Our customers are small biology labs that still fill their plates by hand. We want to sell them an enclosed benchtop pipetting robot.

1. Volume: 1,500 a year.
2. Place: two stand side by side on a 1,500 mm bench, so 750 mm wide each. At most 700 mm deep with the door shut or resting open, under a shelf 750 mm above the bench.
3. Mass: at most 55 kg, for two people to lift.
4. Labware: at least ten plates or tip racks with the ANSI/SLAS footprint (127.76 x 85.48 mm, largest 128.26 x 85.98), and a place for used tips. Tips must meet every well of a 96-well plate (9 mm pitch) within 0.5 mm.
5. Pipettes: two single-channel, 300 µL, working independently, each reaching every plate. They take universal tips (mouth 5.1 to 5.5 mm, 50 to 60 mm long) and drop them unaided. The user can exchange a pipette, and any pipette fits either place.
6. Height: a fitted tip passes over things 160 mm high and reaches the bottom of a plate on the deck.
7. Speed: from any plate to any other in 1.5 s at travel height.
8. Deck load: 150 N of modules and labware. At least three modules connect by USB, with their cables led out while the door is shut.
9. Supply: a 36 V DC desktop unit, 180 W at most. No mains inside.
10. Users see the work from all sides. Opening the door stops the motion.
11. Environment: indoor lab, 15 to 30 °C, wiped daily with 70% alcohol.
12. Works cost: at most €2,500, tooling spread over three years.
13. Maker: a general equipment builder with machining, sheet metal, welding, printing and assembly. Its suppliers cover castings, forgings, mouldings, extrusions, springs, gears, circuit boards, glass and finishing.

The designer's answer:

## What the deck asks of the axes

Eleven plates and a tip bin fit a grid of three columns by four rows, at 132.5 x 90.5 mm pitch.

- **Front to rear:** the wells span 3 x 90.5 + 63 = 335 mm. I give the axis 353.
- **Sideways:** the wells span 2 x 132.5 + 99 = 364 mm. The pipettes stand 34 apart and each must reach everything, so 398 is needed. I give 418.
- **Up and down:** the nozzle ends travel from 310 to 92 mm above the bench, and the deck lies at 61. A 60 mm tip pushed on by 6 clears 310 - 54 - 61 = 195 mm. A 50 mm tip pushed on by 10 still reaches 9 mm below deck level.

The load cases are 150 N on the deck, a tip pressed on with up to 45 N, and a drive that stalls against an obstacle.

## Move the pipettes, not the plates

| Choice | Taken | Loses, and why |
|---|---|---|
| Layout | Bridge on two side rails, carriage on the bridge | Moving deck: 15 kg of load and 3 kg of deck at 3 m/s² need 54 N, and open wells slosh. Arm on one rail: 45 N at the far wells, 468 mm away, puts 21 N m on one guide |
| Horizontal drives | Toothed belts, 40 mm a turn | Screws of 8 mm lead: 300 mm/s, which crosses the full 418 mm in 1.5 s, is 2,250 rpm, where a stepper has little torque left. The belt needs 450 |
| Two bridge belts | One motor and a cross shaft | Two motors: a lost step on one side racks the bridge, and a second motor and driver cost more |
| Panes | 5 mm polycarbonate, 7.2 kg | Glass of that thickness adds 7.8 kg and breaks the 55 kg limit. Acrylic crazes under alcohol |
| Plunger drive | Inside each pipette | On the head: every exchange would have to couple a shaft without play |

The cost aim settles the motors: steppers without encoders or gearboxes, each homed on a microswitch.

## Force on each axis

A 20-tooth pulley has a pitch radius of 6.37 mm. With one phase at its crest, a stepper gives about 0.7 of its rated holding torque.

| Axis | Needed | Available |
|---|---|---|
| Bridge | about 7 kg (estimate) x 3 m/s² = 21 N | 0.7 x 0.55 N m x 1.75 A / 1.7 A = 0.40 N m, or 63 N peak; 38 N at 400 mm/s |
| Carriage | about 3.4 kg (estimate) x 3 m/s² = 10 N | 0.7 x 0.42 N m / 6.37 mm = 46 N peak, 24 N at 600 mm/s |
| Each lift | 4.4 N of weight, plus pressing a tip on | Tr8 x 8 screw: 85 N peak, 45 N at 100 mm/s |
| Each plunger | 6 N of ejector spring, plus the tip's grip | 40 N at ejection speed |

The far belt's torque passes through an 8 mm shaft. All of the 0.40 N m over 0.49 m twists it by 0.0064 rad, or 0.04 mm at the belt.

The bridge and carriage run on 15 mm miniature rails with long blocks, the lifts on 9 mm rails. Every homing switch trips 1.5 mm before the end of travel, and a hard stop follows 1 mm after it.

## A welded frame that need not be accurate

Welded frames of this size are not true enough for rails, and machining them whole is expensive. So I separate the jobs. Two welded steel side frames carry the loads. Two extruded side beams carry the rails on a land milled in one set-up with the rail's threads.

The frames' rims are 2.5 mm thick. At 2 mm, the rim over a rear foot would have an estimated margin of only 1.3 on the deck load, where 1.5 is usual. Bending strength grows with the square of thickness, so 2.5 mm gives 1.3 x (2.5/2)² = 2.0, for 0.9 kg more.

Each beam hangs on six M4 screws in 6 mm holes, over picked shims. The bridge sets the rails' spacing itself. Four extruded cross beams join the frames.

The base deck is 10 mm plate. With 150 N in the middle of a 500 mm span and 527 mm of width, it sags 0.13 mm. On it lies the slot deck, milled on top in one set-up so that all slots and calibration crosses agree. Its ribs leave 128.7 x 86.7 mm, enough for the largest footprint. Two spring clips a slot push each plate into the same corner.

## Dosing 300 µL inside a 28 mm pipette

A 4.5 mm piston displaces 15.9 µL a millimetre, so 300 µL takes 18.9 mm. Of the 35 mm stroke, 23.5 lie between switch and ejector, which leaves 4.6 for blow-out. The last 10 mm push the ejector sleeve, so no second motor is needed.

A reamed bore guides the piston, and its head floats in the yoke, so the actuator's misalignment does not reach the seal.

Two dowels and three screws hold the pipette. With its lift lowered, all three screws lie below the head cover.

## Materials and processes at 1,500 a year

| Pieces | Material | Process, and what it asks |
|---|---|---|
| Frame rims | steel DC01, 2.5 mm | laser-cut, rolled, butt welded, powder coated |
| Posts, hangers, carriage | steel DC01, 2 and 3 mm | laser-cut, bent; critical holes drilled after bending |
| Beam plates | steel S355, 3 mm | laser-cut, tapped; short threads need the stronger steel |
| Cross beams, side beams, bridge, bin base | 6063-T6 | extruded; constant section, screw ports where the ends are tapped, rail seats milled |
| Decks, spine, drive brackets, mounts | 6061-T6 | cut and milled; datum faces in one set-up |
| Head cover, pipette jackets | 5052-H32 | laser-cut, bent, anodised |
| Panes, door and cable guard | PC, 5 mm | routed |
| Pipette body; cover and ejector | ABS; PC-ABS | moulded; 2 mm walls, 1.1 mm in the ejector's sleeve, draft |
| Chamber and seal plate; yoke | PBT-GF30; POM | moulded; chamber seat and bore machined |
| Cross shaft, pistons | stainless 303 | turned and ground |
| Labware clips | spring steel 301 | stamped |

Ten moulds are worth their price because they replace machined or assembled pieces. Motors, rails, belts, pulleys, hinges, switches, the computer and the USB hub are bought.

## Cables that move

A flat cable rolls in the left side beam's tray and feeds the bridge. The carriage's cable lies in an energy chain of 15 mm bend radius in the bridge's rear channel. Each pipette has a ten-core ribbon with a plug. The supply enters through a rocker switch and a 5 A fuse. Module cables leave through an opening low in the rear window. Left bare, its 181 x 89 mm would let a hand in beside the moving bridge, and it has no switch. So a guard, held by two screws, leaves only six notches 8 mm wide. The low side covers have no switch either, and are held by four screws each.

## Assembly and service

1. Weld and coat the frames.
2. Build bridge, head and pipettes, then join both side beams to the bridge on a level fixture.
3. Fix the gantry to the left frame. Add cross beams, base deck and right frame, and shim the right beam.
4. Only now tighten the coupling on the cross shaft, so that the belts start in step.
5. Add electronics, panes, slot deck and door, then home and calibrate.

For service, the top window comes off with four screws and the slot deck with two.

## Check against the brief

| Target | Verdict |
|---|---|
| 750 wide, 700 deep, 750 high | Met: 644 over low cover and cable holder, leaving 106 for plugs; 605 deep, 616 with the door open; 663 high |
| 55 kg | Met: 49 kg |
| Ten plates, tip waste | Met: eleven and a bin |
| 0.5 mm at the wells | To be tested |
| Both pipettes reach all wells | Met: 418 against 398, 353 against 335 |
| 300 µL | Met: 18.9 of 23.5 mm |
| Tip grip and ejection | To be tested with the chosen tips |
| Exchange, either place | Met: three screws, one plug |
| 160 mm clearance, plate bottom | Met: 195 mm; 9 mm below deck level |
| 1.5 s | To be tested: 353/400 + 0.13 = 1.0 s before settling |
| 150 N | To be tested |
| Three USB modules, cables out | Met: four sockets |
| 36 V, 180 W, no mains inside | 36 V and no mains: met. 180 W: fused at 5 A, but the draw with all axes moving is to be tested |
| View from all sides | Met: panes on all four sides and on top, though the side beams and the electronics hide part of the upper half |
| Door stops motion | Missed: its switch acts only through the computer |
| 15 to 30 °C, alcohol wiping | To be tested: the drivers' heat, and the stressed plastic edges |
| €2,500 | Not costed: pieces, assembly and tooling, the last spread over 3 x 1,500 = 4,500 robots, must be priced before release. Served by belts, open-loop steppers, one bridge motor, extrusions and two identical pipettes |

These weak spots remain, and the first two must be cured:

- The door and top window switches stop the drives through the computer, and there is no emergency stop. Both switches and an emergency stop button on the front must cut the motors' 36 V through a relay, without the computer. Still to be worked out are the relay's circuit and its place on the power board, the button's place and leads, and how far the bridge coasts without current.
- The grip cut into the door's lower edge leaves 31 mm open above the slot deck while the door is shut. The nearest wells lie 74 mm behind the door, so fingers can get under a pipette as it comes down. A closed cup behind the grip must leave room for fingertips only.
- The lifts have no brake. Whether they stay up unpowered is to be tested.
- The bridge and carriage drivers keep full current at rest. Their temperature is to be measured.

## Hands near the moving bridge

The model that follows has neither the relay nor the emergency stop button, and no cup behind the door's grip. This holds up its release. As the relay also takes the lifts' holding current, their test without power must come before it.

design.py (build123d, millimetres) builds the pieces and their assembly, and ends with product, the parts list, where each made piece names the folder of its shop programs. Its other words: bodies: what moves as one, the first standing still; joins: how the copies of a body hold; joints: a tree, each at 0 in the pose drawn; couples: gears, screws, belts and cables; followers: pushed along until they touch; springs: their two ends; order: each copy with the way it comes from, and how far; show: about six seconds of the product at work; bends: pressed aside as the other moves; carries: the load of its use; yearly: how many are made in a year; spec: the ratings, loads, sizes and flows of such a product; drives: what moves each axis; tools: tool points with their payload; harnesses: wires and cables with their ends, holds and runs, cut to length. Part 1 of 5:

FILE: design.py
"""Enclosed benchtop pipetting robot. +x runs from the rear to the door, +y from the left side to the right, z up."""
import math
from collections import namedtuple
from functools import cache

from build123d import *


LEFT, RIGHT = SIDES = (-1, 1)
REAR, FRONT = ENDS = (-1, 1)
X, Y, Z = Vector(1, 0, 0), Vector(0, 1, 0), Vector(0, 0, 1)
PITCH = {2: 0.4, 2.5: 0.45, 3: 0.5, 4: 0.7, 5: 0.8, 6: 1, 8: 1.25}
CLEAR = {2: 2.4, 3: 3.4, 4: 4.5, 5: 5.5}
DOWEL_D, DOWEL_L, DOWEL_FIT = 3, 10, 0.02  # ISO 2338; its holes are reamed so much under in one piece and over in the other
DIAMOND, DIAMOND_L = (1.1, 1.8), 4  # half diagonals and length of a diamond pin's head, whose lands are 0.4 wide
WALL, DRAFT, SHUT_OFF, PLAY = 2, 0.6, 4, 0.2  # of mouldings; the second angle is for faces where steel shuts on steel

# Axes
Y_TRAVEL, X_TRAVEL, Z_TRAVEL, PLUNGER_TRAVEL, EJECT_TRAVEL = 353, 418, 218, 35, 10
OVERRUN = 1  # from the end of a travel to its hard stop, which so lies 2.5 beyond the point at which its switch trips
BRIDGE_X, HEAD_Y, NOZZLE_Z = 158, 171, 310

# Side frames
DEPTH, WIDTH, FRAME_TOP, FRAME_BOTTOM, FRAME_THICK, FRAME_R = 567, 624, 662, 17, 48, 32
OPENING_X, OPENING_Z, OPENING_R = 228.5, (66, 608), 10
SHEET, PLATE, BAR, SEAM, LEAD_IN, EDGE_BREAK = 2, 3, 6, 0.5, 0.5, 0.3
RIM_T = 2.5
PROUD = RIM_T - SHEET  # the rims are thicker than the other sheet, and stand so much outside DEPTH, FRAME_TOP and FRAME_BOTTOM
OUTER_Y = WIDTH / 2
INNER_Y = OUTER_Y - FRAME_THICK
INNER_X, INNER_TOP, INNER_BOTTOM, INNER_R = DEPTH / 2 - SHEET, FRAME_TOP - SHEET, FRAME_BOTTOM + SHEET, FRAME_R - SHEET
STRAP_Y = OUTER_Y - 2 * PLATE
CORNER_SCREW_X, CORNER_SCREW_Z = 249, (48, 628)
STRAP_X, STRAP_BOTTOM, TAB_TOP, ACCESS_D = 238, 495, 59, 10
POST_Z, POST_KNEE, POST_FLANGE_Y, POST_ANGLE, POST_EDGE, LOBE_R = (46, 480), 264.5, 300, 60, 231, 6
FLANGE_Y = 248  # free edge of the rear window's flange
FOOT_X, FOOT_Y, FOOT_D, FOOT_H, FOOT_STUD, FOOT_AF = 208, 288, 25, 12, 25, 14
WELD_COLLAR_D, WELD_COLLAR_H = 10.5, 0.9  # DIN 929 M8
BUTTON_Y, BUTTON_Z, BUTTON_D = -288, 580, 19
PORT_X = -267
ROCKER, NETWORK, INLET = (211, 13, 22), (126, 14, 16), (100, 14, 15)  # height, and width and height of the cut-out
SIDE_HOLDER, REAR_HOLDER = (24, 37), (-300, 212)

# Cross beams
BEAM_WALL, END_THREAD = 3, 15
TOP_NOSE_X, TOP_NOSE_Z, TOP_KNEE_Z, LEDGE_X, SOFFIT_X, SOFFIT_Z = 264, 602, 624, (219, 232), 236, 640
TOP_PORTS, BOTTOM_PORTS = [(272.5, 629), (243, 648)], [(228.5, 25.5), (268, 38)]
BOTTOM_BEAM_X, BOTTOM_NOSE_X, ROOF_T = 222, 266, 5

# Side beams and the drive of the bridge
SIDE_BEAM_X, SIDE_BEAM_Z = (-262, 280), (481, 622)
BEAM_SHIM, BEAM_SHIM_X, BEAM_SHIM_Z = 1, (238, 262), (495, 551)
BEAM_Y = STRAP_Y - BEAM_SHIM
WEB_Y, SKIRT_Y, RELIEF_Y, RELIEF_TOP = BEAM_Y - 4, BEAM_Y - 4.7, BEAM_Y - 2.5, 591
SHELF_Y, SHELF_Z, SHELF_T, TRAY_Y, TRAY_T, LIP_Z = 271, 560, 6, 269.5, 3, 493
SEAT_H = 0.5  # the milled land under a rail
BEAM_SCREW_X, BEAM_SCREW_Z, BEAM_HOLE_D = 254, (503, 523, 543), 6  # wide holes, so that the rails can be levelled in the welded frames
Rail = namedtuple("Rail", "width height pitch sink block_w block_l steel_l block_h gap along across")
RAIL_15, RAIL_9 = Rail(15, 10, 40, 4.5, 32, 58.8, 43.4, 16, 4, 25, 25), Rail(9, 6.5, 20, 3.5, 20, 40, 30, 10, 2, 16, 15)  # miniature rails, long blocks
Y_RAIL_L, Y_RAIL_Y, Y_BLOCK_X = 413, 285.5, BRIDGE_X
Y_RAIL_X, Y_RAIL_Z = Y_BLOCK_X - Y_TRAVEL / 2, SHELF_Z + SEAT_H
HANGER_Z = Y_RAIL_Z + RAIL_15.block_h + PLATE
BELT_PITCH, BELT_W, BELT_BACK, BELT_LAND, BELT_TIP, TEETH = 2, 6, 0.38, 0.25, 0.95, 20  # GT2; back, land and tips from the pitch line
PITCH_R = TEETH * BELT_PITCH / (2 * math.pi)
PULLEY_D, PULLEY_HUB, PULLEY_MID, IDLER_W, IDLER_SPACER, SHIM = 16, 7, 11.5, 10, 4, 1
CLAMP_L, CLAMP_W, CLAMP_H, CLAMP_SCREW, JAW_T = 16, 19, 16, 6.5, 5.5
JAW_CHANNEL = BELT_BACK + BELT_TIP - 0.1  # the jaw seats on its block, and squeezes the belt by 0.1
SHAFT_X, SHAFT_Z, SHAFT_D, SHAFT_Y = -241, HANGER_Z + CLAMP_H + BELT_BACK + PITCH_R, 8, (-207, 297)
Y_BELT_Y, Y_BELT_SPAN = 286, 490
SHAFT_FIT, SEAT_FIT = 0.005, -0.01  # k5 and M7, for the self-aligning ball bearing 108
BEARING_W, SEAT_LIP_D, SHAFT_FLAT, SHAFT_FLAT_L = 7, 19, 3.5, 12
CIRCLIP_D, CIRCLIP_T, CIRCLIP_GROOVE = 7.6, 0.8, 0.9  # DIN 471, 8
BRACKET_Y, BRACKET_T, BRACKET_HALF, BRACKET_SCREW_X, BRACKET_DOWEL_X = 272, 8, 21, (-251, -237), (-258, -230)
BEARING_Y = BRACKET_Y + BRACKET_T - BEARING_W
IDLER_PLATE_T, IDLER_SLOTS, THICK_WASHER = 6, [(-11, 13), (11, 13)], 1.6
STOP_D, STOP_H = 10, 25
NEMA_17, MOTOR_HOLES, MOTOR_PILOT, MOTOR_SHAFT, MOTOR_CAP = 42.3, 31, 22, 5, 8  # NEMA 17 face
Y_MOTOR_L, X_MOTOR_L, Z_MOTOR_L = 48, 40, 34
COUPLING_D, COUPLING_L, COUPLING_Y, COUPLING_GAP, DISC_T, DISC_BOLT_R = 19, 25, -221, 2, 0.2, 6.8

# Bridge, in its own frame
BRIDGE_HALF, BRIDGE_Z, BRIDGE_DEPTH, BRIDGE_BOX, BRIDGE_LIP = 262, (492, 568), 66, 22, 2.5
CHANNEL_Z, MOTOR_DECK_Z, RAIL_DECK_X, X_RAIL_Z = (495, 542), 546, -29, 553
BRIDGE_PORTS, BRIDGE_DOWELS = [(-11, 499), (-11, 538)], [(-18, 499), (-18, 538)]
X_RAIL_L, X_RAIL_X, MOTOR_SEAT, SHAFT_SLOT, TENSION_SLOT = 478, -19.5, MOTOR_PILOT + 0.3, 7, (12, 6)
X_MOTOR, X_BELT_SPAN, X_BELT_Z = (-44.5, 240), 492, 557
X_STOP_Y = X_TRAVEL / 2 + RAIL_15.block_l / 2 + OVERRUN + STOP_D / 2
HANGER_FOOT_X, HANGER_WINDOW = (-28, 18), (-38, 519, 30, 30)
CARRIAGE_HALF, CARRIAGE_Z, CARRIAGE_TOP, CARRIAGE_RIB, CARRIAGE_RIB_Y = 29, X_RAIL_Z + RAIL_15.block_h, 604, (33, 28), 7
CHAIN, CHAIN_INSIDE, CHAIN_R, CHAIN_PITCH, CHAIN_LINKS, CHAIN_X, CHAIN_Y, CHAIN_SCREW = (26, 10), (22, 7), 15, 17, 17, -49, 5, 6
CHAIN_Z, CHAIN_PIN_D, CHAIN_PIN_Y = CHANNEL_Z[0] + CHAIN[1] / 2, 3, 4
TAIL_X, TAIL_Y, TAIL_W, ARM_Z, ARM_END = X_MOTOR[0] - PITCH_R - BELT_BACK - CLAMP_H, -22, 14, CHANNEL_Z[0] + 2 * CHAIN_R, CHAIN_X + CHAIN[0] / 2
SPINE_SCREWS, SPINE_DOWELS = [(y, z) for y in (-18, 18) for z in (585, 598)], [(y, 580) for y in (-24, 24)]
RIBBON_BRACKET_X, RIBBON_BRACKET_Z, RIBBON_SCREWS = (-21, -1), (545, 570), [(-16, 563), (-6, 563)]
BRIDGE_BOARD, BRIDGE_BOARD_AT = (110, 36), (110, 521)
BRIDGE_BOARD_HOLES = [(x, y) for x in (-50, 36) for y in (-11, 9)]

# Head, in its own frame: x from the front of the bridge, y from its middle
SPINE_X, SPINE_HALF, SPINE_Z = (4, 10), 57.5, (316, 606)
COVER_FRONT, COVER_REAR, COVER_T, COVER_Z, COVER_GAP_Z, COVER_SCREW_Z = 99.5, 18, 1.5, (315, 611.5), (328, 440), (322, 450, 585)
MOTOR_PLATE_T, MOTOR_PLATE_SCREW_Y = 6, (-52, -28, 28, 52)
Z_RAIL_L, Z_RAIL_Y, Z_BLOCK_Z, Z_SWITCH_Y = 260, 44, 564, 32
Z_RAIL_Z = Z_BLOCK_Z + RAIL_9.block_l / 2 - Z_RAIL_L / 2
Z_STOP_D, LOW_STOP_H, LOW_STOP_Y, TOP_STOP_H, TOP_STOP_Y = 6, 6, 36, 14, 52
LOW_STOP_Z = Z_BLOCK_Z - Z_TRAVEL - RAIL_9.block_l / 2 - OVERRUN - Z_STOP_D / 2
LEAD_X, LEAD_Y, LEAD_D, LEAD, LEAD_L, NUT_CIRCLE = 34, 37.5, 8, 8, 250, 16  # Tr8 x 8
MOUNT_X, MOUNT_Y, MOUNT_Z = (SPINE_X[1] + RAIL_9.block_h, 47), (31, 56), (550, 588)
CHEEK_T, CHEEK_X, CHEEK_Z, MOUNT_RIB_T, MOUNT_RIB_Z, MOUNT_RIB_END, MOUNT_R = 6, (40, 70), (444, 552), 4.5, 535, 3, 5.5
CARRIER_X, CARRIER_HALF, CARRIER_BOTTOM, CARRIER_POST_Z, CARRIER_POST_D, CARRIER_SCREW_Y = 78, 56.5, 437, 454, 4.5, (-30, 30)
CARRIER_RELIEF = (66, 9)  # clears the shoulder of an 8-channel pipette on either mount, up to the hard stop
HEAD_BOARD, HEAD_BOARD_Z, BOARD_T, BOARD_LIFT = (112, 126), 529, 1.6, 4
HEAD_BOARD_HOLES = [(x, y) for x in (-48, 48) for y in (-59, 44)]
PIPETTE_RIBBON_Y, CARRIER_SLOT_Z, SWITCH_WAY_Y, SWITCH_WAY, WAY_D, SMALL_WAY_D, LIFT_PLUG_Y = 46.5, 601, 14.5, (0, 595), 8, 5, 25
SHIPPING_Y, SHIPPING_Z, SHIPPING_GAP, SHIPPING_FOOT = (-55.5, -18.5), (330, 385), 8, (15, 7)  # the foot's end and height
SHIPPING_SCREWS = [(-35, z) for z in (344, 372)]

# Clamps of the flat cables
X_RIBBON_Y, X_FOLD_Y, Y_ANCHOR_X, Z_ANCHOR_Z, WALL_CLIP_Y, TOP_CLIP_X, TALL_CLIP_Z = -3, 95, (-222, -45), 478, (-190, -30), 63, MOUNT_Z[0] + 4
WIDE_SCREWS, NARROW_SCREWS, TALL_SCREW, EAR_T = (-6, 6), (-3, 3), 10, 2  # across the ribbon; along it, in the tall clamp's foot

# Pipettes, in their own frame: x across, y up from the nozzle's end, z from the back of the moulded body towards the other pipette
NOZZLE_X, MOUNT_SPACING = 54, 34
PIPETTE_T, PIPETTE_Y = 2 * MOUNT_Y[0] - MOUNT_SPACING, (66, 276)
BODY_HALF, JACKET_T, CAP_L, EDGE_R = 21, 1.5, 8, 1.5
PIPETTE_HALF, AXIS_Z, RIM_Z = BODY_HALF + PLAY + JACKET_T, PIPETTE_T / 2 - JACKET_T, PIPETTE_T - JACKET_T - WALL
INSIDE_Z = (WALL + PLAY, RIM_Z - PLAY)  # of what fills the body from floor to cover
INSERTS, INSERT_BOSS_D, INSERT_BOSS_H = [(-6, 210), (6, 210), (0, 142)], 8, 2  # symmetric, so that any pipette fits either mount; a lowered mount brings all three below the head cover
PIPETTE_DOWEL_Y, DOWEL_PLAY, DOWEL_SLOT = (152, 235), 0.08, 0.8  # the mount's dowels enter a hole and a slot, which their draft narrows to 0.03 of play
PILLARS, PILLAR_D, PILLAR_Z = [(side * 14, y) for y in (111, 220) for side in SIDES], 5.6, 15  # screws from the back draw jacket, body and cover together
CHAMBER_Y, FLANGE_LEVEL, FLANGE_HALF, SEAL_T, FLANGE_Z, CHAMBER_D, CHAMBER_BORE = 40, (88, 91), 18.5, 2, (3, 19.5), 10, (5, 4.1)
FLANGE_END, EAR_EDGE, EAR_Y, EAR_Z, SEAL_SCREW_X, PAD_HALF = 5, 2.3, (83.5, 96.5), (AXIS_Z, 15.5), 11.1, 2.8
RIB_T, BRACE_L, FLOOR_RIB_H = 1.5, 14, 5.5
PISTON_D, PISTON_L, PISTON_HEAD, NECK_D, NECK_L = 4.5, 45, 1.5, 2.5, 2.5  # 15.9 microlitres a millimetre: 300 and the blow-out take 22 of the 23.5 between switch and ejector
GUIDE_D, GUIDE_L, FLOAT, END_PLAY = 4.6, 30, 0.3, 0.1  # a reamed bore guides the piston, whose head floats in the yoke; every dose is measured upward, so the end play drops out
SEAT_D, SEAT_DEPTH, ORING_CORD = 7, 1.8, 1.5  # for an O-ring 4.5 x 1.5: squeezed by 17%, it is as long as its seat and cannot shuttle
CONE = [(4, 0), (4.7, 1.5), (5.6, 11)]  # for universal 300 microlitre tips: mouths of 5.1 to 5.5 wedge 6 to 10 up the cone, clear of the ejector
CONE_ROOT, STEM_D, STEM_BORE, FLATS_Y, STEM_FLATS = 5.75, 8, 2.3, (17, 19), 7
SOCKET_D, PILOT_FIT, PILOT_L, GLAND_D, GLAND_L, NOZZLE_M, NOZZLE_THREAD, NOZZLE_RING = 6.2, 0.03, 2.5, 4.6, 1.5, 6, 7, (4.5, 1)  # the stem's pilot, the gland of its O-ring, and its thread
SOCKET_L = PILOT_L + GLAND_L
KEEPER_Y, KEEPER_T, KEEPER_Z, KEEPER_SCREW = FLANGE_LEVEL[1] + SEAL_T + PLUNGER_TRAVEL, 2, (10, 19.5), (4, 17)
YOKE_Y, YOKE_HALF, YOKE_T, YOKE_TOP, SHAFT_NUT_H = KEEPER_Y + KEEPER_T, 6.5, 3, 142, 1.5
NOSE_Y, NOSE_L, ACTUATOR_L, TAIL_TOP = YOKE_TOP + SHAFT_NUT_H + OVERRUN, 41, 38, 239
NEMA_8, ACTUATOR_HOLES, ACTUATOR_PILOT = 20, 16, (15, 1.5)  # NEMA 8 face
ACTUATOR_Y = (NOSE_Y + NOSE_L, NOSE_Y + NOSE_L + ACTUATOR_L)
WING_HALF, WING_Z, WING_SCREW_X = 16.5, (AXIS_Z - 2, AXIS_Z + 2), 13.5  # of the actuator's plate
EJECTOR_Y, FINGER_Z, COLLAR_HALF, SPRING_Y, SPRING_L = 13, (20.3, 22.3), 8, PIPETTE_Y[0] + WALL, 18
COLLAR_Y = (SPRING_Y + SPRING_L, SPRING_Y + SPRING_L + WALL)
SLEEVE_D, SLEEVE_WALL, SLEEVE_TAPER, SLEEVE_LIP = 13.2, 1.1, 1, (6.3, 1.5)
SLEEVE_SPRING = (15.6, 0.9, 4, 22)  # outside, wire, coils, free length
SWITCH_BOARD, SWITCH_BOARD_Y, SWITCH_BOARD_HOLES, PLUNGER_SWITCH_X, LUG_Z = (30, 17), 242.5, [(-11, -5), (11, -5)], 5, 8
PIPETTE_BOARD, PIPETTE_BOARD_Y, PIPETTE_BOARD_HOLES = (36, 21), 263, [(-14.5, -7), (14.5, -7)]
PIPETTE_PLUG_X = (6, -6)  # actuator and switch
Notch = namedtuple("Notch", "y half opening")  # in an end wall: its half width at the rim, and the heights between its floor and the cover's tongue
NOTCHES = [Notch(PIPETTE_Y[0] + WALL / 2, 7.7, [AXIS_Z + end * (SLEEVE_D / 2 + PLAY) for end in ENDS]), Notch(PIPETTE_Y[1] - WALL / 2, 12.5, (LUG_Z + 1, 15.5))]  # for the sleeve, and the ribbon's JST PH socket

# Decks
DECK_Z, SLOT_DECK_T, RIB_H = (POST_Z[0], 56), 5, 3
DECK_SCREWS = [(end * 250, y) for end in ENDS for y in (-200, 0, 200)]
SLOT, SLOT_PITCH, SLOT_FRONT = (86, 128), (90.5, 132.5), 219  # for ANSI/SLAS 1 labware, 127.76 x 85.48
SET_BACK, RIB_R, RIB_CHAMFER = 0.7, 1.5, 0.6  # the ribs on the clips' sides stand back, for the standard's largest: 128.26 x 85.98
RIB_W = SLOT_PITCH[0] - SLOT[0]
SLOT_LEFT = -SLOT_PITCH[1] - SLOT[1] / 2
SLOTS = [(row, column) for row in range(4) for column in range(3)][:11]
SLOT_DECK_REAR, SLOT_DECK_HALF, BIN_NOTCH, SLOT_DECK_SCREWS = -185, 241.5, (-53, 70), [(46, -231), (46, 231)]
RIB_INSET, CLIP_GAP, STUB_L = 6, 11, 7
CLIP_W, CLIP_T, CLIP_R, CLIP_WRAP, CLIP_RISE, CLIP_BULGE, CLIP_BEND = 8, 0.12, 2.5, 200, 0.6, 0.9, 0.5
CLIP_BACK = CLIP_R + CLIP_T - CLIP_BULGE  # from a slot's edge to the middle of the curl, from which the next sizes count
CLIP_FOOT, CLIP_RELIEF, CLIP_SCREW = ((-6, 3.5), (-CLIP_W / 2, 12)), (1.4, 5.5), ((SET_BACK + RIB_W) / 2 - CLIP_BACK, (CLIP_GAP + STUB_L) / 2)  # the screw goes up into a rib
CLIP_WINDOW, CLIP_POCKET, POCKET_DEPTH, POCKET_R = ((-3, 3.7), (-5, 5)), ((-6.2, 3.7), (-5, 12.2)), 2, 2  # through the deck, and in its underside
CLIP_FOOT_Z = POCKET_DEPTH - SLOT_DECK_T - CLIP_T
RECESS_X, RECESS, RECESS_DEPTH = 252, (104, 28), 3
CROSSES = [(12.1, 9), (380.9, 9), (12.1, 99.5), (12.1, 258), (12.1, 348.5)]
BIN_AT, BIN, BIN_TOP, BIN_SKIRT, BIN_DEPTH, BIN_R, PROBE = (-139, 157), (166, 173), 146, 16, 84, 10, (38, 42)
BIN_BASE, BIN_WALL, BIN_PLAY, BIN_TUB_R = (158, 165), 3, 1, 18
BIN_PORTS = [(-73.5, -77), (-73.5, 77), (73.5, 77)]
PROBE_PORTS = [(74.5, -52), (52, -78)]

# Glazing
PANE, PANE_HALF, PANE_TOP, PANE_SCREW = 5, 262, 621, (248, 611)
SIDE_PANE_X, SIDE_PANE_Z, SIDE_SCREW_X, SIDE_SCREW_Z = 243, (61, 480), 234, (134, 427)
LOW_OPENING, REAR_OPENING = (222, 116), (-215, -34, 145)
GUARD_LAP, GUARD_BOTTOM, GUARD_NOTCH, GUARD_NOTCH_Y = 8, 43, (46, 8), range(-184, -63, 24)
GUARD_SCREWS = [(y, sum(DECK_Z) / 2) for y in (-205, -44)]  # into the base deck's rear edge
REAR_SCREW_Y, REAR_SCREW_Z, REAR_TOP_SCREW_Y = 256, (90, 270, 445), (-25, PANE_SCREW[0])
ANGLE, ANGLE_W, ANGLE_SCREWS = (13, 11), 8, (9, 7)  # the legs of the angle at the rear window's lower edge, and the screw in each: on the deck, up the pane
LOW_COVER, LOW_COVER_Z, LOW_COVER_SCREWS = (484, 48), 91, (470, 32)
TOP_SCREWS = (225, 245)
HINGE_Y, HINGE_Z, HINGE, HINGE_HOLES, HINGE_LEAF, HINGE_BARREL = 234, 362, (43, 37), (31.8, 25.4), 5, 12.7
HINGE_X = INNER_X + PANE + HINGE_BARREL / 2
DOOR_BOTTOM, DOOR_GRIP = 65, (52, 37, 92)
DOOR_CORNER, CATCH_X, CATCH_W, CATCH_H = (41, 23), (260, 278.5), 21.5, 17
CATCH_FRONT, CATCH_BOSS, CATCH_BOSS_D, CATCH_WAY_X, CATCH_HOLE_Y = 2.6, (268.5, 4.8), 4.4, 272.2, (257.5, 249.5)
CATCH_Z = DECK_Z[1] + 0.5 + CATCH_H / 2
MAGNET_D, MAGNET_H = 6, 3
DOOR_SWITCH_L, DOOR_SWITCH_RIM, DOOR_SWITCH_NUT, DOOR_PLUNGER_D, DOOR_PLUNGER_TRAVEL = 8, (7, 0.8), (8, 2), 4.4, (-1.5, 3)  # the shut door holds the plunger in by 3; it switches after 1

# Rear electronics
BOX_Y, BOX_Z, BOX_H, BOX_R = (-300, -45), (463, 622), 22.5, 12
BOX_WELLS = [(-215, 611), (-58, 611), (-215, 474), (-58, 474)]
BOX_PLATE_SCREWS = [(-248, 611), (-90, 611), (-256, 472)]
CABLE_WINDOW, WINDOW_R = (-158, 589, 184, 20), 5
LED_Z = [513 + 15 * k for k in range(5)]
POWER_BOARD, POWER_BOARD_AT, HEADER_TAB = (148, 86), (-223, 533), (26, 23)
POWER_BOARD_HOLES = [(x, y) for x in (-69, 32) for y in (-39, 39)]
PI, PI_AT, PI_LIFT = (56, 85), (-101, 510), 3
PI_HOLES = [(x, y) for x in (-24.5, 24.5) for y in (-39, 19)]  # Raspberry Pi, 58 x 49
HUB, HUB_AT, HUB_HOLES, HUB_PORTS, USB_SOCKET = (22, 76), (-58.5, 524), [(7, -33), (7, 33)], (-27, -9, 9, 27), (14, 13.2, 5.8)  # USB type A
Y_RIBBON_Y, RIM_SLOT_Z = -283, 486
POWER_PLUG_Y = {"inlet": -243, "door": -232, "switch": -222, "front": -208, "motor": -192, "rear": -177}
LAMP, LAMP_X, LAMP_SCREW_Y, CAMERA_Y, CAMERA_Z, CAMERA_SCREW = (440, 12, 5), 228, 150, -30, SOFFIT_Z + 1, (18, 6)
SWITCH, SWITCH_HOLES, SWITCH_PIN_PITCH, LEVER, LEVER_HINGE = (12.8, 6.5, 5.8), 6.5, 5.08, (12, 0.3, 3.2), (-5.4, 5.3, 2.9)
SWITCH_FREE, SWITCH_TRIP, SWITCH_GAP, SWITCH_LOWEST = 11, 9, 7.5, 5.8  # the lever over the holes: at rest, where it trips (+-0.5), at the end of a travel or under the top window, and its limit


# ---- Features that many pieces share

Bore = namedtuple("Bore", "at along d depth tap thread sink blind ream", defaults=(0, 0, 0, False, False))
Fold = namedtuple("Fold", "plane points t r")  # the middle line of a bent sheet, its thickness and inner radius


def through(d, point, along, depth, **more):
    return Bore(Vector(point), along, d, depth, **more)


def sunk(m, point, along, depth):
    """For an ISO 10642 screw."""
    return through(CLEAR[m], point, along, depth, sink=2.24 * m)


def tapped(m, point, along, depth):
    return through(m - PITCH[m], point, along, depth, tap=m, thread=depth)


def blind(m, point, along, thread):
    return through(m - PITCH[m], point, along, thread + 3 * PITCH[m], tap=m, thread=thread, blind=True)


def dowel_hole(point, along, depth, tight=False, **more):
    return through(DOWEL_D + (-DOWEL_FIT if tight else DOWEL_FIT), point, along, depth, ream=True, sink=DOWEL_D + 0.6, **more)


def at(point, along=Z, x=None):
    return Plane(origin=Vector(point), z_dir=along, x_dir=x).location


def mid(span):
    return (span[0] + span[1]) / 2


def size(span):
    return abs(span[1] - span[0])


def both(half):
    return (-half, half)


def grid(a, b):
    return [(u, v) for u in both(a / 2) for v in both(b / 2)]


def block(xs, ys, zs, mode=Mode.ADD):
    with Locations((mid(xs), mid(ys), mid(zs))):
        Box(size(xs), size(ys), size(zs), mode=mode)


def rod(d, start, length, along=Z, mode=Mode.ADD, end_d=None):
    with Locations(at(Vector(start) + along * length / 2, along)):
        if end_d is None:
            Cylinder(d / 2, length, mode=mode)
        else:
            Cone(d / 2, end_d / 2, length, mode=mode)


def lean(height):
    return height * math.tan(math.radians(DRAFT))


def boss(d, start, length, along=Z, mode=Mode.ADD):
    """A moulded pin or cored hole, d at its root."""
    rod(d, start, length, along, mode, d - 2 * lean(length))


def rib(xs, ys, z, height, mode=Mode.ADD):
    """A moulded rib or cored notch, at its root's size; it hangs down if the height is negative."""
    with BuildSketch(Plane.XY.offset(z)) as root:
        with Locations((mid(xs), mid(ys))):
            Rectangle(size(xs), size(ys))
    extrude(root.sketch, amount=height, taper=DRAFT, mode=mode)


def rounded_rib(xs, ys, z, height, radius, mode=Mode.ADD):
    """The outside or the room of a moulded cup: all edges are rounded but those at its root."""
    with BuildPart() as shape:
        rib(xs, ys, z, height)
        fillet([edge for edge in shape.edges() if abs(edge.center().Z - z) > radius], radius)
    add(shape.part, mode=mode)


def edges_at(part, z):
    return part.edges().filter_by_position(Axis.Z, z - 0.01, z + 0.01)


def drill(holes):
    tools = []
    for h in holes:
        mouth = Plane(origin=h.at, z_dir=h.along)
        if h.depth > h.thread:
            tools.append(Solid.make_cylinder(h.d / 2, h.depth, mouth))
        if h.tap:
            tools.append(Solid.make_cylinder(h.tap / 2, h.thread, mouth))
        if h.sink:
            tools.append(Solid.make_cone(h.sink / 2, 0, h.sink / 2, mouth))
        if h.blind:
            tools.append(Solid.make_cone(h.d / 2, 0, 0.3 * h.d, mouth.offset(h.depth)))
    add(tools, mode=Mode.SUBTRACT)


def patch(us, vs, radius=0, mode=Mode.ADD):
    with Locations((mid(us), mid(vs))):
        if radius:
            RectangleRounded(size(us), size(vs), radius, mode=mode)
        else:
            Rectangle(size(us), size(vs), mode=mode)


def discs(d, points, mode=Mode.SUBTRACT):
    with Locations(*points):
        Circle(d / 2, mode=mode)


def outline(*points, mode=Mode.ADD):
    turn = sum(a[0] * b[1] - a[1] * b[0] for a, b in zip(points, points[1:] + points[:1]))
    Polygon(*(points if turn > 0 else points[::-1]), align=None, mode=mode)


def corners(sketch, *points):
    return [sketch.vertices().sort_by_distance((*p, 0))[0] for p in points]


def folded(fold, span):
    """A bent sheet, drawn out along its bends."""
    with BuildSketch(fold.plane.offset(span[0])) as section:
        with BuildLine():
            FilletPolyline(*fold.points, radius=fold.r + fold.t / 2)
        trace(line_width=fold.t)
    extrude(section.sketch, amount=size(span), dir=fold.plane.z_dir)


def rail_stations(rail, length):
    count = int((length - 10) // rail.pitch) + 1
    return [(k - (count - 1) / 2) * rail.pitch for k in range(count)]


def switch_points(place, z=0):
    return [(place * Pos(x, 0, z)).position for x in both(SWITCH_HOLES / 2)]


# Where the switches sit
Y_SWITCH = at((Y_BLOCK_X - Y_TRAVEL - RAIL_15.block_l / 2 - SWITCH_GAP, -RELIEF_Y, Y_RAIL_Z + 8), Y, Z)
TOP_SWITCH = at((-LEDGE_X[0], -200, INNER_TOP - PANE - SWITCH_GAP), X, Y)
X_SWITCH = at((X_RAIL_X - LEVER[0] / 2, X_STOP_Y - STOP_D / 2 - X_TRAVEL / 2 - SWITCH_GAP, CARRIAGE_Z + PLATE), Z, X)
Z_SWITCHES = [at((SPINE_X[1], side * Z_SWITCH_Y, Z_BLOCK_Z + RAIL_9.block_l / 2 + SWITCH_GAP), X, -Y) for side in SIDES]


# ---- Side frames. Their flat pieces lie in XY, with y for the height

def frame_outline(inset, mode=Mode.ADD):
    patch(both(DEPTH / 2 - inset), (FRAME_BOTTOM + inset, FRAME_TOP - inset), FRAME_R - inset, mode)


def rim(side):
    with BuildPart() as band:
        with BuildSketch(Plane.XZ):
            frame_outline(-PROUD)
            frame_outline(SHEET, Mode.SUBTRACT)
        extrude(amount=FRAME_THICK / 2, both=True)
        chamfer([edge for face in band.faces().filter_by(Axis.Y) for edge in face.edges()], EDGE_BREAK)
        drill([through(WELD_COLLAR_D + 0.1, (end * FOOT_X, 0, FRAME_BOTTOM - PROUD), Z, RIM_T) for end in ENDS])
        if side == LEFT:
            drill([through(BUTTON_D + 0.3, (INNER_X, BUTTON_Y + FOOT_Y, BUTTON_Z), X, RIM_T)])
            with BuildSketch(Plane.YZ.offset(-INNER_X)):  # way for the bridge's ribbon
                with Locations((Y_RIBBON_Y + FOOT_Y, RIM_SLOT_Z)):
                    SlotOverall(27, 5)
            extrude(amount=-RIM_T, mode=Mode.SUBTRACT)
    return band.part


def make_left_rim():
    return rim(LEFT)


def make_right_rim():
    return rim(RIGHT)


FACE_PLATE_HOLES = [sunk(4, (end * CORNER_SCREW_X, z, PLATE / 2), -Z, PLATE) for end in ENDS for z in CORNER_SCREW_Z]
LOW_COVER_THREADS = [tapped(4, (x, LOW_COVER_Z + z, PLATE / 2), -Z, PLATE) for x, z in grid(*LOW_COVER_SCREWS)]


def face_plate(ports):
    with BuildPart() as plate:
        with BuildSketch():
            frame_outline(SHEET + SEAM)
            patch(both(OPENING_X), OPENING_Z, OPENING_R, Mode.SUBTRACT)
            for z, width, height in ports:
                with Locations((PORT_X, z)):
                    Rectangle(width, height, mode=Mode.SUBTRACT)
        extrude(amount=PLATE / 2, both=True)
        drill(FACE_PLATE_HOLES + LOW_COVER_THREADS)
    return plate.part


def make_left_face_plate():
    return face_plate([ROCKER, NETWORK, INLET])


def make_right_face_plate():
    return face_plate([])


def make_sill():
    with BuildPart() as sill:
        with BuildSketch():
            patch(both(INNER_X), (INNER_BOTTOM, DECK_Z[0]))
            frame_outline(SHEET, Mode.INTERSECT)
            discs(CLEAR[5], [(end * x, z) for end in ENDS for x, z in BOTTOM_PORTS])
        extrude(amount=PLATE / 2, both=True)
    return sill.part


def make_gusset():
    with BuildPart() as gusset:
        with BuildSketch():
            outline((INNER_X, TOP_KNEE_Z - 1), (INNER_X, INNER_TOP), (LEDGE_X[0], INNER_TOP), (LEDGE_X[0], SOFFIT_Z), (TOP_NOSE_X, TOP_KNEE_Z - 1))
            frame_outline(SHEET, Mode.INTERSECT)
            discs(CLEAR[5], TOP_PORTS)
        extrude(amount=PLATE / 2, both=True)
    return gusset.part


CORNER_HOLES = [through(CLEAR[4], (CORNER_SCREW_X, z, PLATE / 2), -Z, PLATE) for z in CORNER_SCREW_Z]
BEAM_PLATE_HOLES = [tapped(4, (BEAM_SCREW_X, z, PLATE / 2), -Z, PLATE) for z in BEAM_SCREW_Z]


def corner_plate(heights, access, holes):
    """Lies behind the face plate."""
    with BuildPart() as plate:
        with BuildSketch():
            patch((STRAP_X - 4, INNER_X), heights)
            frame_outline(SHEET, Mode.INTERSECT)
            discs(ACCESS_D, access)
        extrude(amount=PLATE / 2, both=True)
        drill(holes)
    return plate.part


def make_beam_plate():
    return corner_plate((STRAP_BOTTOM, INNER_TOP), TOP_PORTS, CORNER_HOLES[1:] + BEAM_PLATE_HOLES)


def make_beam_shim():
    """The bridge is run to each end, where it sets the rails' spacing itself."""
    with BuildPart() as shim:
        with BuildSketch():
            patch(BEAM_SHIM_X, BEAM_SHIM_Z, 2)
            with Locations(*[(BEAM_SHIM_X[1], z) for z in BEAM_SCREW_Z]):
                SlotCenterToCenter(2 * (BEAM_SHIM_X[1] - BEAM_SCREW_X), CLEAR[4], mode=Mode.SUBTRACT)
        extrude(amount=BEAM_SHIM / 2, both=True)
    return shim.part


def make_corner_tab():
    return corner_plate((INNER_BOTTOM, TAB_TOP), BOTTOM_PORTS[1:], CORNER_HOLES[:1])


POST_RUN = (POST_FLANGE_Y - INNER_Y - SHEET / 2) / math.tan(math.radians(POST_ANGLE))


def post_fold(hand):
    points = [(INNER_X, INNER_Y + SHEET / 2), (POST_KNEE, INNER_Y + SHEET / 2), (POST_KNEE - POST_RUN, POST_FLANGE_Y), (POST_EDGE, POST_FLANGE_Y)]
    return Fold(Plane.XY, [(hand * x, y) for x, y in points], SHEET, SHEET)


def post_holes(hand):
    holes = [through(CLEAR[4], (hand * SIDE_SCREW_X, POST_FLANGE_Y + SHEET / 2, z), -Y, SHEET) for z in SIDE_SCREW_Z]
    holes += [through(CLEAR[2], (hand * CATCH_BOSS[0], INNER_Y, CATCH_Z + rise), Y, SHEET) for rise in both(CATCH_BOSS[1])]
    return holes + [through(SMALL_WAY_D, (hand * CATCH_WAY_X, INNER_Y, CATCH_Z), Y, SHEET)]


def post(hand):
    with BuildPart() as channel:
        folded(post_fold(hand), POST_Z)
        for z in SIDE_SCREW_Z:
            rod(2 * LOBE_R, (hand * SIDE_SCREW_X, POST_FLANGE_Y - SHEET / 2, z), SHEET, Y)
        drill(post_holes(hand))
    return channel.part


def make_post():
    return post(1)


def make_mirrored_post():
    return post(-1)


REAR_FLANGE_HOLES = [tapped(4, (REAR_SCREW_Y, z, BAR / 2), -Z, BAR) for z in (*REAR_SCREW_Z, BOX_PLATE_SCREWS[2][1])]


def make_rear_flange():
    with BuildPart() as flange:
        block((FLANGE_Y, INNER_Y), (DECK_Z[1] + 1, POST_Z[1]), both(BAR / 2))
        drill(REAR_FLANGE_HOLES)
    return flange.part


HINGE_BRACKET_HOLES = [tapped(4, (HINGE_Y + y, HINGE_Z + HINGE_HOLES[1] / 2, BAR / 2), -Z, BAR) for y in both(HINGE_HOLES[0] / 2)]


def make_hinge_bracket():
    with BuildPart() as bracket:
        block((HINGE_Y - HINGE[0] / 2 - 2, INNER_Y), (HINGE_Z + 5, HINGE_Z + 21), both(BAR / 2))
        fillet(bracket.edges().filter_by(Axis.Z).group_by(Axis.X)[0], 3)
        drill(HINGE_BRACKET_HOLES)
    return bracket.part


# ---- Extruded beams

def port_threads(ports, half):
    return [tapped(5, (x, side * half, z), Y * -side, END_THREAD) for side in SIDES for x, z in ports]


@cache
def top_beam_section():
    ledge_z = INNER_TOP - PANE
    with BuildSketch() as section:
        outline((INNER_X, TOP_NOSE_Z), (INNER_X, INNER_TOP), (LEDGE_X[1], INNER_TOP), (LEDGE_X[1], ledge_z), (LEDGE_X[0], ledge_z), (LEDGE_X[0], SOFFIT_Z), (SOFFIT_X, SOFFIT_Z), (TOP_NOSE_X, TOP_KNEE_Z), (TOP_NOSE_X, TOP_NOSE_Z))
        fillet(corners(section, (INNER_X, INNER_TOP)), INNER_R)
        with BuildSketch(mode=Mode.PRIVATE) as hollow:
            add(section.sketch_local)
            offset(amount=-BEAM_WALL, kind=Kind.INTERSECTION)
            patch((TOP_PORTS[1][0] + 5, INNER_X), (TOP_PORTS[0][1] + 5, INNER_TOP), mode=Mode.INTERSECT)
        add(hollow.sketch_local, mode=Mode.SUBTRACT)
        patch((TOP_NOSE_X + BEAM_WALL, INNER_X - 6), (TOP_NOSE_Z + BEAM_WALL, TOP_PORTS[0][1] - 5), 1, Mode.SUBTRACT)
        patch((LEDGE_X[0] + 3.5, TOP_PORTS[1][0] - 5), (SOFFIT_Z + BEAM_WALL, ledge_z - 5), 1, Mode.SUBTRACT)
        discs(5 - PITCH[5], TOP_PORTS)
    return section.sketch_local


@cache
def bottom_beam_section(end):
    """The front one has a nose that rises to the deck's level; at the rear the deck runs on to the window."""
    with BuildSketch() as section:
        outline((BOTTOM_BEAM_X, INNER_BOTTOM), (INNER_X, INNER_BOTTOM), (INNER_X, DECK_Z[1]), (BOTTOM_NOSE_X, DECK_Z[1]), (BOTTOM_NOSE_X, DECK_Z[0]), (BOTTOM_BEAM_X, DECK_Z[0]))
        fillet(corners(section, (INNER_X, INNER_BOTTOM)), INNER_R)
        (x0, z0), (x1, z1), roof, floor = *BOTTOM_PORTS, DECK_Z[0] - ROOF_T, INNER_BOTTOM + BEAM_WALL
        with BuildSketch(mode=Mode.PRIVATE) as hollow:
            outline((BOTTOM_BEAM_X + BEAM_WALL, roof), (BOTTOM_BEAM_X + BEAM_WALL, z0 + 5), (x0 + 5, z0 + 5), (x0 + 5, floor), (x1 - 13, floor), (x1 - 1, floor + 4), (x1 + 1, z1 - 7), (x1 - 5, z1 - 3), (x1 - 5, roof))
            fillet(hollow.vertices(), 1)
        add(hollow.sketch_local, mode=Mode.SUBTRACT)
        if end == FRONT:
            patch((BOTTOM_NOSE_X + BEAM_WALL, INNER_X - 3.5), (z1 + 5, DECK_Z[1] - BEAM_WALL), 2, Mode.SUBTRACT)
        else:
            patch((BOTTOM_BEAM_X, DEPTH / 2), DECK_Z, mode=Mode.SUBTRACT)
        discs(5 - PITCH[5], BOTTOM_PORTS)
    return section.sketch_local


TOP_BEAM_HOLES = port_threads(TOP_PORTS, INNER_Y) + [tapped(4, (TOP_SCREWS[0], side * TOP_SCREWS[1], INNER_TOP - PANE), -Z, 6) for side in SIDES]
TOP_BEAM_HOLES += [tapped(3, (LAMP_X, y, SOFFIT_Z), Z, BEAM_WALL) for y in both(LAMP_SCREW_Y)]
FRONT_TOP_BEAM_HOLES = TOP_BEAM_HOLES + [tapped(4, (INNER_X, side * PANE_SCREW[0], PANE_SCREW[1]), -X, 6) for side in SIDES]
REAR_TOP_BEAM_HOLES = (TOP_BEAM_HOLES + [tapped(4, (INNER_X, -y, PANE_SCREW[1]), -X, 6) for y in (*REAR_TOP_SCREW_Y, *(y for y, _ in BOX_WELLS[:2] + BOX_PLATE_SCREWS[:2]))]
                       + [tapped(2, point, X, 3.5) for point in switch_points(Rot(0, 0, 180) * TOP_SWITCH)]
                       + [tapped(3, (LEDGE_X[0], y - CAMERA_Y, CAMERA_Z + CAMERA_SCREW[1]), X, 3.5) for y in both(CAMERA_SCREW[0])])
BOTTOM_BEAM_HOLES = port_threads(BOTTOM_PORTS, INNER_Y) + [hole for x, y in DECK_SCREWS if x > 0 for hole in (through(CLEAR[4], (x, y, DECK_Z[0]), -Z, ROOF_T), through(8, (x, y, INNER_BOTTOM), Z, BEAM_WALL))]


def cross_beam(section, half, holes):
    with BuildPart() as beam:
        with BuildSketch(Plane.XZ):
            add(section)
        extrude(amount=half, both=True)
        drill(holes)
    return beam.part


def make_front_top_beam():
    return cross_beam(top_beam_section(), INNER_Y, FRONT_TOP_BEAM_HOLES)


def make_rear_top_beam():
    return cross_beam(top_beam_section(), INNER_Y, REAR_TOP_BEAM_HOLES)


def make_bottom_beam():
    return cross_beam(bottom_beam_section(FRONT), INNER_Y, BOTTOM_BEAM_HOLES)


def make_rear_bottom_beam():
    return cross_beam(bottom_beam_section(REAR), INNER_Y, BOTTOM_BEAM_HOLES)


def side_beam_section(side, stock=0):
    """A web with a cable tray below and the rail's shelf, relieved where the rail block passes."""
    low, high = SIDE_BEAM_Z
    seat = (SHELF_Y, Y_RAIL_Y + RAIL_15.width / 2)
    with BuildSketch() as section:
        for ys, zs in (((WEB_Y, BEAM_Y), SIDE_BEAM_Z), ((SKIRT_Y, WEB_Y), (low, SHELF_Z)), ((SHELF_Y, WEB_Y), (SHELF_Z - SHELF_T, SHELF_Z)),
                       ((TRAY_Y, WEB_Y), (low, low + TRAY_T)), ((TRAY_Y, SHELF_Y), (low, LIP_Z)), (seat, (SHELF_Z, Y_RAIL_Z + stock))):
            patch([side * y for y in ys], zs)
        patch((side * WEB_Y, side * RELIEF_Y), (SHELF_Z, RELIEF_TOP), mode=Mode.SUBTRACT)
        fillet(corners(section, (side * SKIRT_Y, SHELF_Z - SHELF_T), (side * SKIRT_Y, low + TRAY_T)), 2)
    return section.sketch_local


Y_STOP_X = Y_BLOCK_X + RAIL_15.block_l / 2 + OVERRUN + STOP_D / 2
Y_IDLER_X = SHAFT_X + Y_BELT_SPAN

def side_beam_holes(side):
    holes = [tapped(3, (Y_RAIL_X + x, side * Y_RAIL_Y, Y_RAIL_Z), -Z, SHELF_T + SEAT_H) for x in rail_stations(RAIL_15, Y_RAIL_L)]
    holes += [tapped(4, (Y_STOP_X, side * Y_RAIL_Y, Y_RAIL_Z), -Z, SHELF_T + SEAT_H)]
    holes += [through(BEAM_HOLE_D, (end * BEAM_SCREW_X, side * BEAM_Y, z), Y * -side, BEAM_Y - SKIRT_Y) for end in ENDS for z in BEAM_SCREW_Z]
    holes += [tapped(4, (Y_IDLER_X + x, side * WEB_Y, SHAFT_Z + z), Y * side, BEAM_Y - WEB_Y) for x, z in IDLER_SLOTS]
    holes += [dowel_hole((x, side * (BRACKET_Y + BRACKET_T / 2), Y_RAIL_Z), -Z, SHELF_T + SEAT_H, tight=True) for x in BRACKET_DOWEL_X]
    for x in BRACKET_SCREW_X:
        holes += [through(CLEAR[4], (x, side * (BRACKET_Y + BRACKET_T / 2), z), -Z, thick) for z, thick in ((Y_RAIL_Z, SHELF_T + SEAT_H), (SIDE_BEAM_Z[0] + TRAY_T, TRAY_T))]  # screw, and way for its key
    if side == LEFT:
        holes += [tapped(2, point, -Y, BEAM_Y - RELIEF_Y) for point in switch_points(Y_SWITCH)]
        for x, y in ((x, Y_RIBBON_Y + y) for x in Y_ANCHOR_X for y in WIDE_SCREWS):
            holes += [tapped(2, (x, y, SIDE_BEAM_Z[0]), Z, TRAY_T), through(3, (x, y, Y_RAIL_Z), -Z, SHELF_T + SEAT_H)]  # a ribbon clamp's screw, and way for its key
    return holes


def side_beam(side):
    with BuildPart() as beam:
        with BuildSketch(Plane.YZ.offset(SIDE_BEAM_X[0])):
            add(side_beam_section(side))
        extrude(amount=size(SIDE_BEAM_X))
        drill(side_beam_holes(side))
    return beam.part


def make_left_side_beam():
    return side_beam(LEFT)


def make_right_side_beam():
    return side_beam(RIGHT)


def bridge_section(stock=0):
    """A box behind the smooth front, and a channel to the rear for motor, board and ribbon."""
    low, high = BRIDGE_Z
    with BuildSketch() as section:
        outline((0, low), (0, high), (-BRIDGE_LIP, high), (-BRIDGE_LIP, X_RAIL_Z - SEAT_H), (X_RAIL_X + 7.5, X_RAIL_Z - SEAT_H), (X_RAIL_X + 7.5, X_RAIL_Z + stock), (RAIL_DECK_X + 3.5, X_RAIL_Z + stock), (RAIL_DECK_X + 3.5, MOTOR_DECK_Z),
                (-BRIDGE_DEPTH, MOTOR_DECK_Z), (-BRIDGE_DEPTH, CHANNEL_Z[1]), (-BRIDGE_BOX, CHANNEL_Z[1]), (-BRIDGE_BOX, CHANNEL_Z[0]), (-BRIDGE_DEPTH, CHANNEL_Z[0]), (-BRIDGE_DEPTH, low))
        fillet(corners(section, (0, low), (0, high)), 2)
        patch((5 - BRIDGE_BOX, -BEAM_WALL), (BRIDGE_PORTS[0][1] + 5, BRIDGE_PORTS[1][1] - 5), 2, Mode.SUBTRACT)
        patch((7 - BRIDGE_BOX, -BEAM_WALL), (BRIDGE_PORTS[1][1] + 5, X_RAIL_Z - 4), 2, Mode.SUBTRACT)
        discs(5 - PITCH[5], BRIDGE_PORTS)
    return section.sketch_local


X_IDLER_Y = X_MOTOR[1] - X_BELT_SPAN
BRIDGE_BOARD_PLACE = at((-BRIDGE_BOX - BOARD_LIFT, *BRIDGE_BOARD_AT), -X, -Y)
BRIDGE_HOLES = (port_threads(BRIDGE_PORTS, BRIDGE_HALF)
                + [dowel_hole((x, side * BRIDGE_HALF, z), Y * -side, DOWEL_L - PLATE + 1, tight=True, blind=True) for side in SIDES for x, z in BRIDGE_DOWELS]
                + [blind(3, (X_RAIL_X, y, X_RAIL_Z), -Z, 7) for y in rail_stations(RAIL_15, X_RAIL_L)]
                + [blind(4, (X_RAIL_X, side * X_STOP_Y, X_RAIL_Z), -Z, 7) for side in SIDES]
                + [through(7, (X_MOTOR[0], X_IDLER_Y, BRIDGE_Z[0]), Z, 3)]  # way for the key of the idler's screw
                + [through(CLEAR[3], (X_MOTOR[0] + x, X_MOTOR[1] + y, MOTOR_DECK_Z), -Z, 4) for x, y in grid(MOTOR_HOLES, MOTOR_HOLES)]
                + [through(CLEAR[3], (CHAIN_X + x, CHAIN_Y, BRIDGE_Z[0]), Z, 3) for x in both(CHAIN_SCREW)]
                + [tapped(2, (-BRIDGE_BOX, y, HANGER_WINDOW[1] + z), X, 5.5) for y in WALL_CLIP_Y for z in WIDE_SCREWS]
                + [tapped(3, (BRIDGE_BOARD_PLACE * Pos(x, y, -BOARD_LIFT)).position, X, 5.5) for x, y in BRIDGE_BOARD_HOLES])


def make_bridge():
    with BuildPart() as beam:
        add(cross_beam(bridge_section(), BRIDGE_HALF, BRIDGE_HOLES))
        with BuildSketch(Plane.XY.offset(CHANNEL_Z[1])):  # the motor's seat, a slot to bring its shaft in, and one in which the idler tensions the belt
            discs(MOTOR_SEAT, [X_MOTOR], Mode.ADD)
            patch((-BRIDGE_DEPTH, X_MOTOR[0]), [X_MOTOR[1] + y for y in both(SHAFT_SLOT / 2)])
            with Locations((X_MOTOR[0], X_IDLER_Y)):
                SlotOverall(*TENSION_SLOT, rotation=90)
        extrude(amount=MOTOR_DECK_Z - CHANNEL_Z[1], mode=Mode.SUBTRACT)
    return beam.part


# ---- Drive of the bridge

DRIVE_BRACKET_HOLES = ([through(CLEAR[3], (x, y, BRACKET_T / 2), -Z, BRACKET_T) for x, y in grid(MOTOR_HOLES, MOTOR_HOLES)]
                       + [blind(4, (x - SHAFT_X, Y_RAIL_Z - SHAFT_Z, 0), Y, 11) for x in BRACKET_SCREW_X]
                       + [dowel_hole((x - SHAFT_X, Y_RAIL_Z - SHAFT_Z, 0), Y, DOWEL_L - SHELF_T + 1, blind=True) for x in BRACKET_DOWEL_X])


def make_drive_bracket():
    """Its seat takes a NEMA 17 pilot, or a 108 bearing down to the lip; its milled foot is dowelled square to the rail, and is the rear stop of the rail block."""
    toe = Y_BLOCK_X - Y_TRAVEL - RAIL_15.block_l / 2 - OVERRUN - SHAFT_X
    with BuildPart() as bracket:
        with BuildSketch():
            RectangleRounded(2 * BRACKET_HALF, 2 * BRACKET_HALF, 2)
            patch((-BRACKET_HALF, toe), (Y_RAIL_Z - SHAFT_Z, 0))
        extrude(amount=BRACKET_T / 2, both=True)
        Hole(SEAT_LIP_D / 2)
        drill([through(MOTOR_PILOT + SEAT_FIT, (0, 0, -BRACKET_T / 2), Z, BEARING_W, sink=MOTOR_PILOT + 0.6), *DRIVE_BRACKET_HOLES])
    return bracket.part


IDLER_PLATE_HOLES = [tapped(5, (0, 0, IDLER_PLATE_T / 2), -Z, IDLER_PLATE_T)]


def make_idler_plate():
    with BuildPart() as plate:
        with BuildSketch():
            patch(both(20), (-8, 19.5), 3)
            with Locations(*IDLER_SLOTS):
                SlotOverall(CLEAR[4] + 5, CLEAR[4], mode=Mode.SUBTRACT)
        extrude(amount=IDLER_PLATE_T / 2, both=True)
        drill(IDLER_PLATE_HOLES)
    return plate.part


def make_cross_shaft():
    with BuildPart() as shaft:
        rod(SHAFT_D + SHAFT_FIT, (0, 0, 0), size(SHAFT_Y))
        chamfer(shaft.edges().filter_by(GeomType.CIRCLE), LEAD_IN)
        for start in (0, size(SHAFT_Y) - SHAFT_FLAT_L):  # flats for the set screws, in one plane, so that both belts keep in step
            block((SHAFT_FLAT, SHAFT_D), both(SHAFT_D), (start, start + SHAFT_FLAT_L), Mode.SUBTRACT)
        with Locations((0, 0, BEARING_Y - SHAFT_Y[0])):  # groove for the circlip, up to which the bearing is pressed
            add(make_ring(CIRCLIP_D, SHAFT_D + 1, -CIRCLIP_GROOVE), mode=Mode.SUBTRACT)
    return shaft.part


BELT_BLOCK_HOLES = [tapped(3, (0, y, z), along, CLAMP_H / 2) for y in both(CLAMP_SCREW) for z, along in ((0, Z), (CLAMP_H, -Z))]
BELT_SPACER_HOLES = [through(CLEAR[3], (0, y, CLAMP_H), -Z, CLAMP_H) for y in both(CLAMP_SCREW)]


def belt_seat(holes):
    with BuildPart() as pedestal:
        block(both(CLAMP_L / 2), both(CLAMP_W / 2), (0, CLAMP_H))
        drill(holes)
    return pedestal.part


def make_belt_block():
    return belt_seat(BELT_BLOCK_HOLES)


def make_belt_spacer():
    return belt_seat(BELT_SPACER_HOLES)


def hanger_fold(side):
    y, z = side * (BRIDGE_HALF + PLATE / 2), HANGER_Z - PLATE / 2
    return Fold(Plane.YZ, [(y, BRIDGE_Z[0]), (y, z), (side * (Y_RAIL_Y + RAIL_15.block_w / 2), z)], PLATE, 2)


def hanger_holes(side):
    x0, face = Y_BLOCK_X - BRIDGE_X, side * (BRIDGE_HALF + PLATE)
    holes = [through(4, (x0 + x, side * Y_RAIL_Y + y, HANGER_Z), -Z, PLATE) for x, y in grid(RAIL_15.along, RAIL_15.across)]  # wide, so that the bridge can be set between its rails
    holes += [sunk(3, (x0, side * Y_BELT_Y + y, HANGER_Z - PLATE), Z, PLATE) for y in both(CLAMP_SCREW)]
    holes += [through(CLEAR[5], (x, face, z), Y * -side, PLATE) for x, z in BRIDGE_PORTS]
    holes += [dowel_hole((x, side * BRIDGE_HALF, z), Y * side, PLATE) for x, z in BRIDGE_DOWELS]
    return holes + [tapped(3, (x, face, z), Y, PLATE) for x, z in RIBBON_SCREWS if side == LEFT]


def hanger(side):
    rear, front = HANGER_FOOT_X
    with BuildPart() as angle:
        folded(hanger_fold(side), (-BRIDGE_DEPTH, front))
        block((-BRIDGE_DEPTH, rear), (0, side * OUTER_Y), (MOTOR_DECK_Z, HANGER_Z), Mode.SUBTRACT)
        block((0, front), (0, side * (Y_RAIL_Y - RAIL_15.block_w / 2)), (0, HANGER_Z), Mode.SUBTRACT)
        if side == LEFT:
            with BuildSketch(Plane.XZ.offset(BRIDGE_HALF)):  # way for the ribbon
                with Locations(HANGER_WINDOW[:2]):
                    RectangleRounded(*HANGER_WINDOW[2:], 3)
            extrude(amount=PLATE, mode=Mode.SUBTRACT)
        drill(hanger_holes(side))
    return angle.part


def make_left_hanger():
    return hanger(LEFT)


def make_right_hanger():
    return hanger(RIGHT)


RIBBON_BRACKET_Y = -BRIDGE_HALF - PLATE - COVER_T / 2
RIBBON_BRACKET_FOLD = Fold(Plane.YZ, [(RIBBON_BRACKET_Y, RIBBON_BRACKET_Z[1]), (RIBBON_BRACKET_Y, RIBBON_BRACKET_Z[0]), (Y_RIBBON_Y - 13, RIBBON_BRACKET_Z[0])], COVER_T, COVER_T)
RIBBON_SHELF_Z = RIBBON_BRACKET_Z[0] + COVER_T / 2
RIBBON_BRACKET_HOLES = [tapped(2, (mid(RIBBON_BRACKET_X), Y_RIBBON_Y + y, RIBBON_SHELF_Z), -Z, COVER_T) for y in WIDE_SCREWS]


def make_ribbon_bracket():
    with BuildPart() as bracket:
        folded(RIBBON_BRACKET_FOLD, RIBBON_BRACKET_X)
        drill([through(CLEAR[3], (x, -BRIDGE_HALF - PLATE, z), -Y, COVER_T) for x, z in RIBBON_SCREWS] + RIBBON_BRACKET_HOLES)
    return bracket.part


# ---- Head

CARRIAGE_FOLD = Fold(Plane.XZ, [(SPINE_X[0] - PLATE / 2, CARRIAGE_TOP), (SPINE_X[0] - PLATE / 2, CARRIAGE_Z + PLATE / 2), (TAIL_X - PLATE / 2, CARRIAGE_Z + PLATE / 2),
                                (TAIL_X - PLATE / 2, ARM_Z - PLATE / 2), (ARM_END, ARM_Z - PLATE / 2)], PLATE, 2)
CARRIAGE_HOLES = ([sunk(3, (X_RAIL_X + x, y, CARRIAGE_Z + PLATE), -Z, PLATE) for x, y in grid(RAIL_15.across, RAIL_15.along)]
                  + [through(CLEAR[4], (SPINE_X[0], y, z), -X, PLATE) for y, z in SPINE_SCREWS] + [through(WAY_D, (SPINE_X[0], *SWITCH_WAY), -X, PLATE)]
                  + [dowel_hole((SPINE_X[0], y, z), -X, PLATE) for y, z in SPINE_DOWELS]
                  + [through(CLEAR[3], (TAIL_X - PLATE, TAIL_Y, X_BELT_Z + z), X, PLATE) for z in both(CLAMP_SCREW)]
                  + [through(CLEAR[3], (CHAIN_X + x, TAIL_Y, ARM_Z - PLATE), Z, PLATE) for x in both(CHAIN_SCREW)]
                  + [tapped(2, point, -Z, PLATE) for point in switch_points(X_SWITCH)])


def make_carriage():
    """Sits on the rail block."""
    with BuildPart() as saddle:
        folded(CARRIAGE_FOLD, both(CARRIAGE_HALF))
        block((TAIL_X - PLATE, X_RAIL_X - 20), (TAIL_Y + TAIL_W / 2, CARRIAGE_HALF), (0, CARRIAGE_TOP), Mode.SUBTRACT)
        block((TAIL_X, ARM_END), (TAIL_Y + TAIL_W / 2, CARRIAGE_HALF), (0, CHANNEL_Z[1]), Mode.SUBTRACT)
        drill(CARRIAGE_HOLES)
    return saddle.part


def make_carriage_rib():
    """Two of them set the carriage's front bend square, and brace it against a push on the head."""
    length, height = CARRIAGE_RIB
    with BuildPart() as brace:
        with BuildSketch():
            outline((0, PLATE), (0, height), (-PLATE, height), (-length, PLATE), (-length, 0), (-PLATE, 0))
        extrude(amount=PLATE / 2, both=True)
    return brace.part


SPINE_T = size(SPINE_X)
SPINE_DATUM_HOLES = ([tapped(3, (SPINE_X[1], side * Z_RAIL_Y, Z_RAIL_Z + z), -X, SPINE_T) for side in SIDES for z in rail_stations(RAIL_9, Z_RAIL_L)]
                     + [dowel_hole((SPINE_X[1], y, z), -X, SPINE_T, tight=True) for y, z in SPINE_DOWELS])
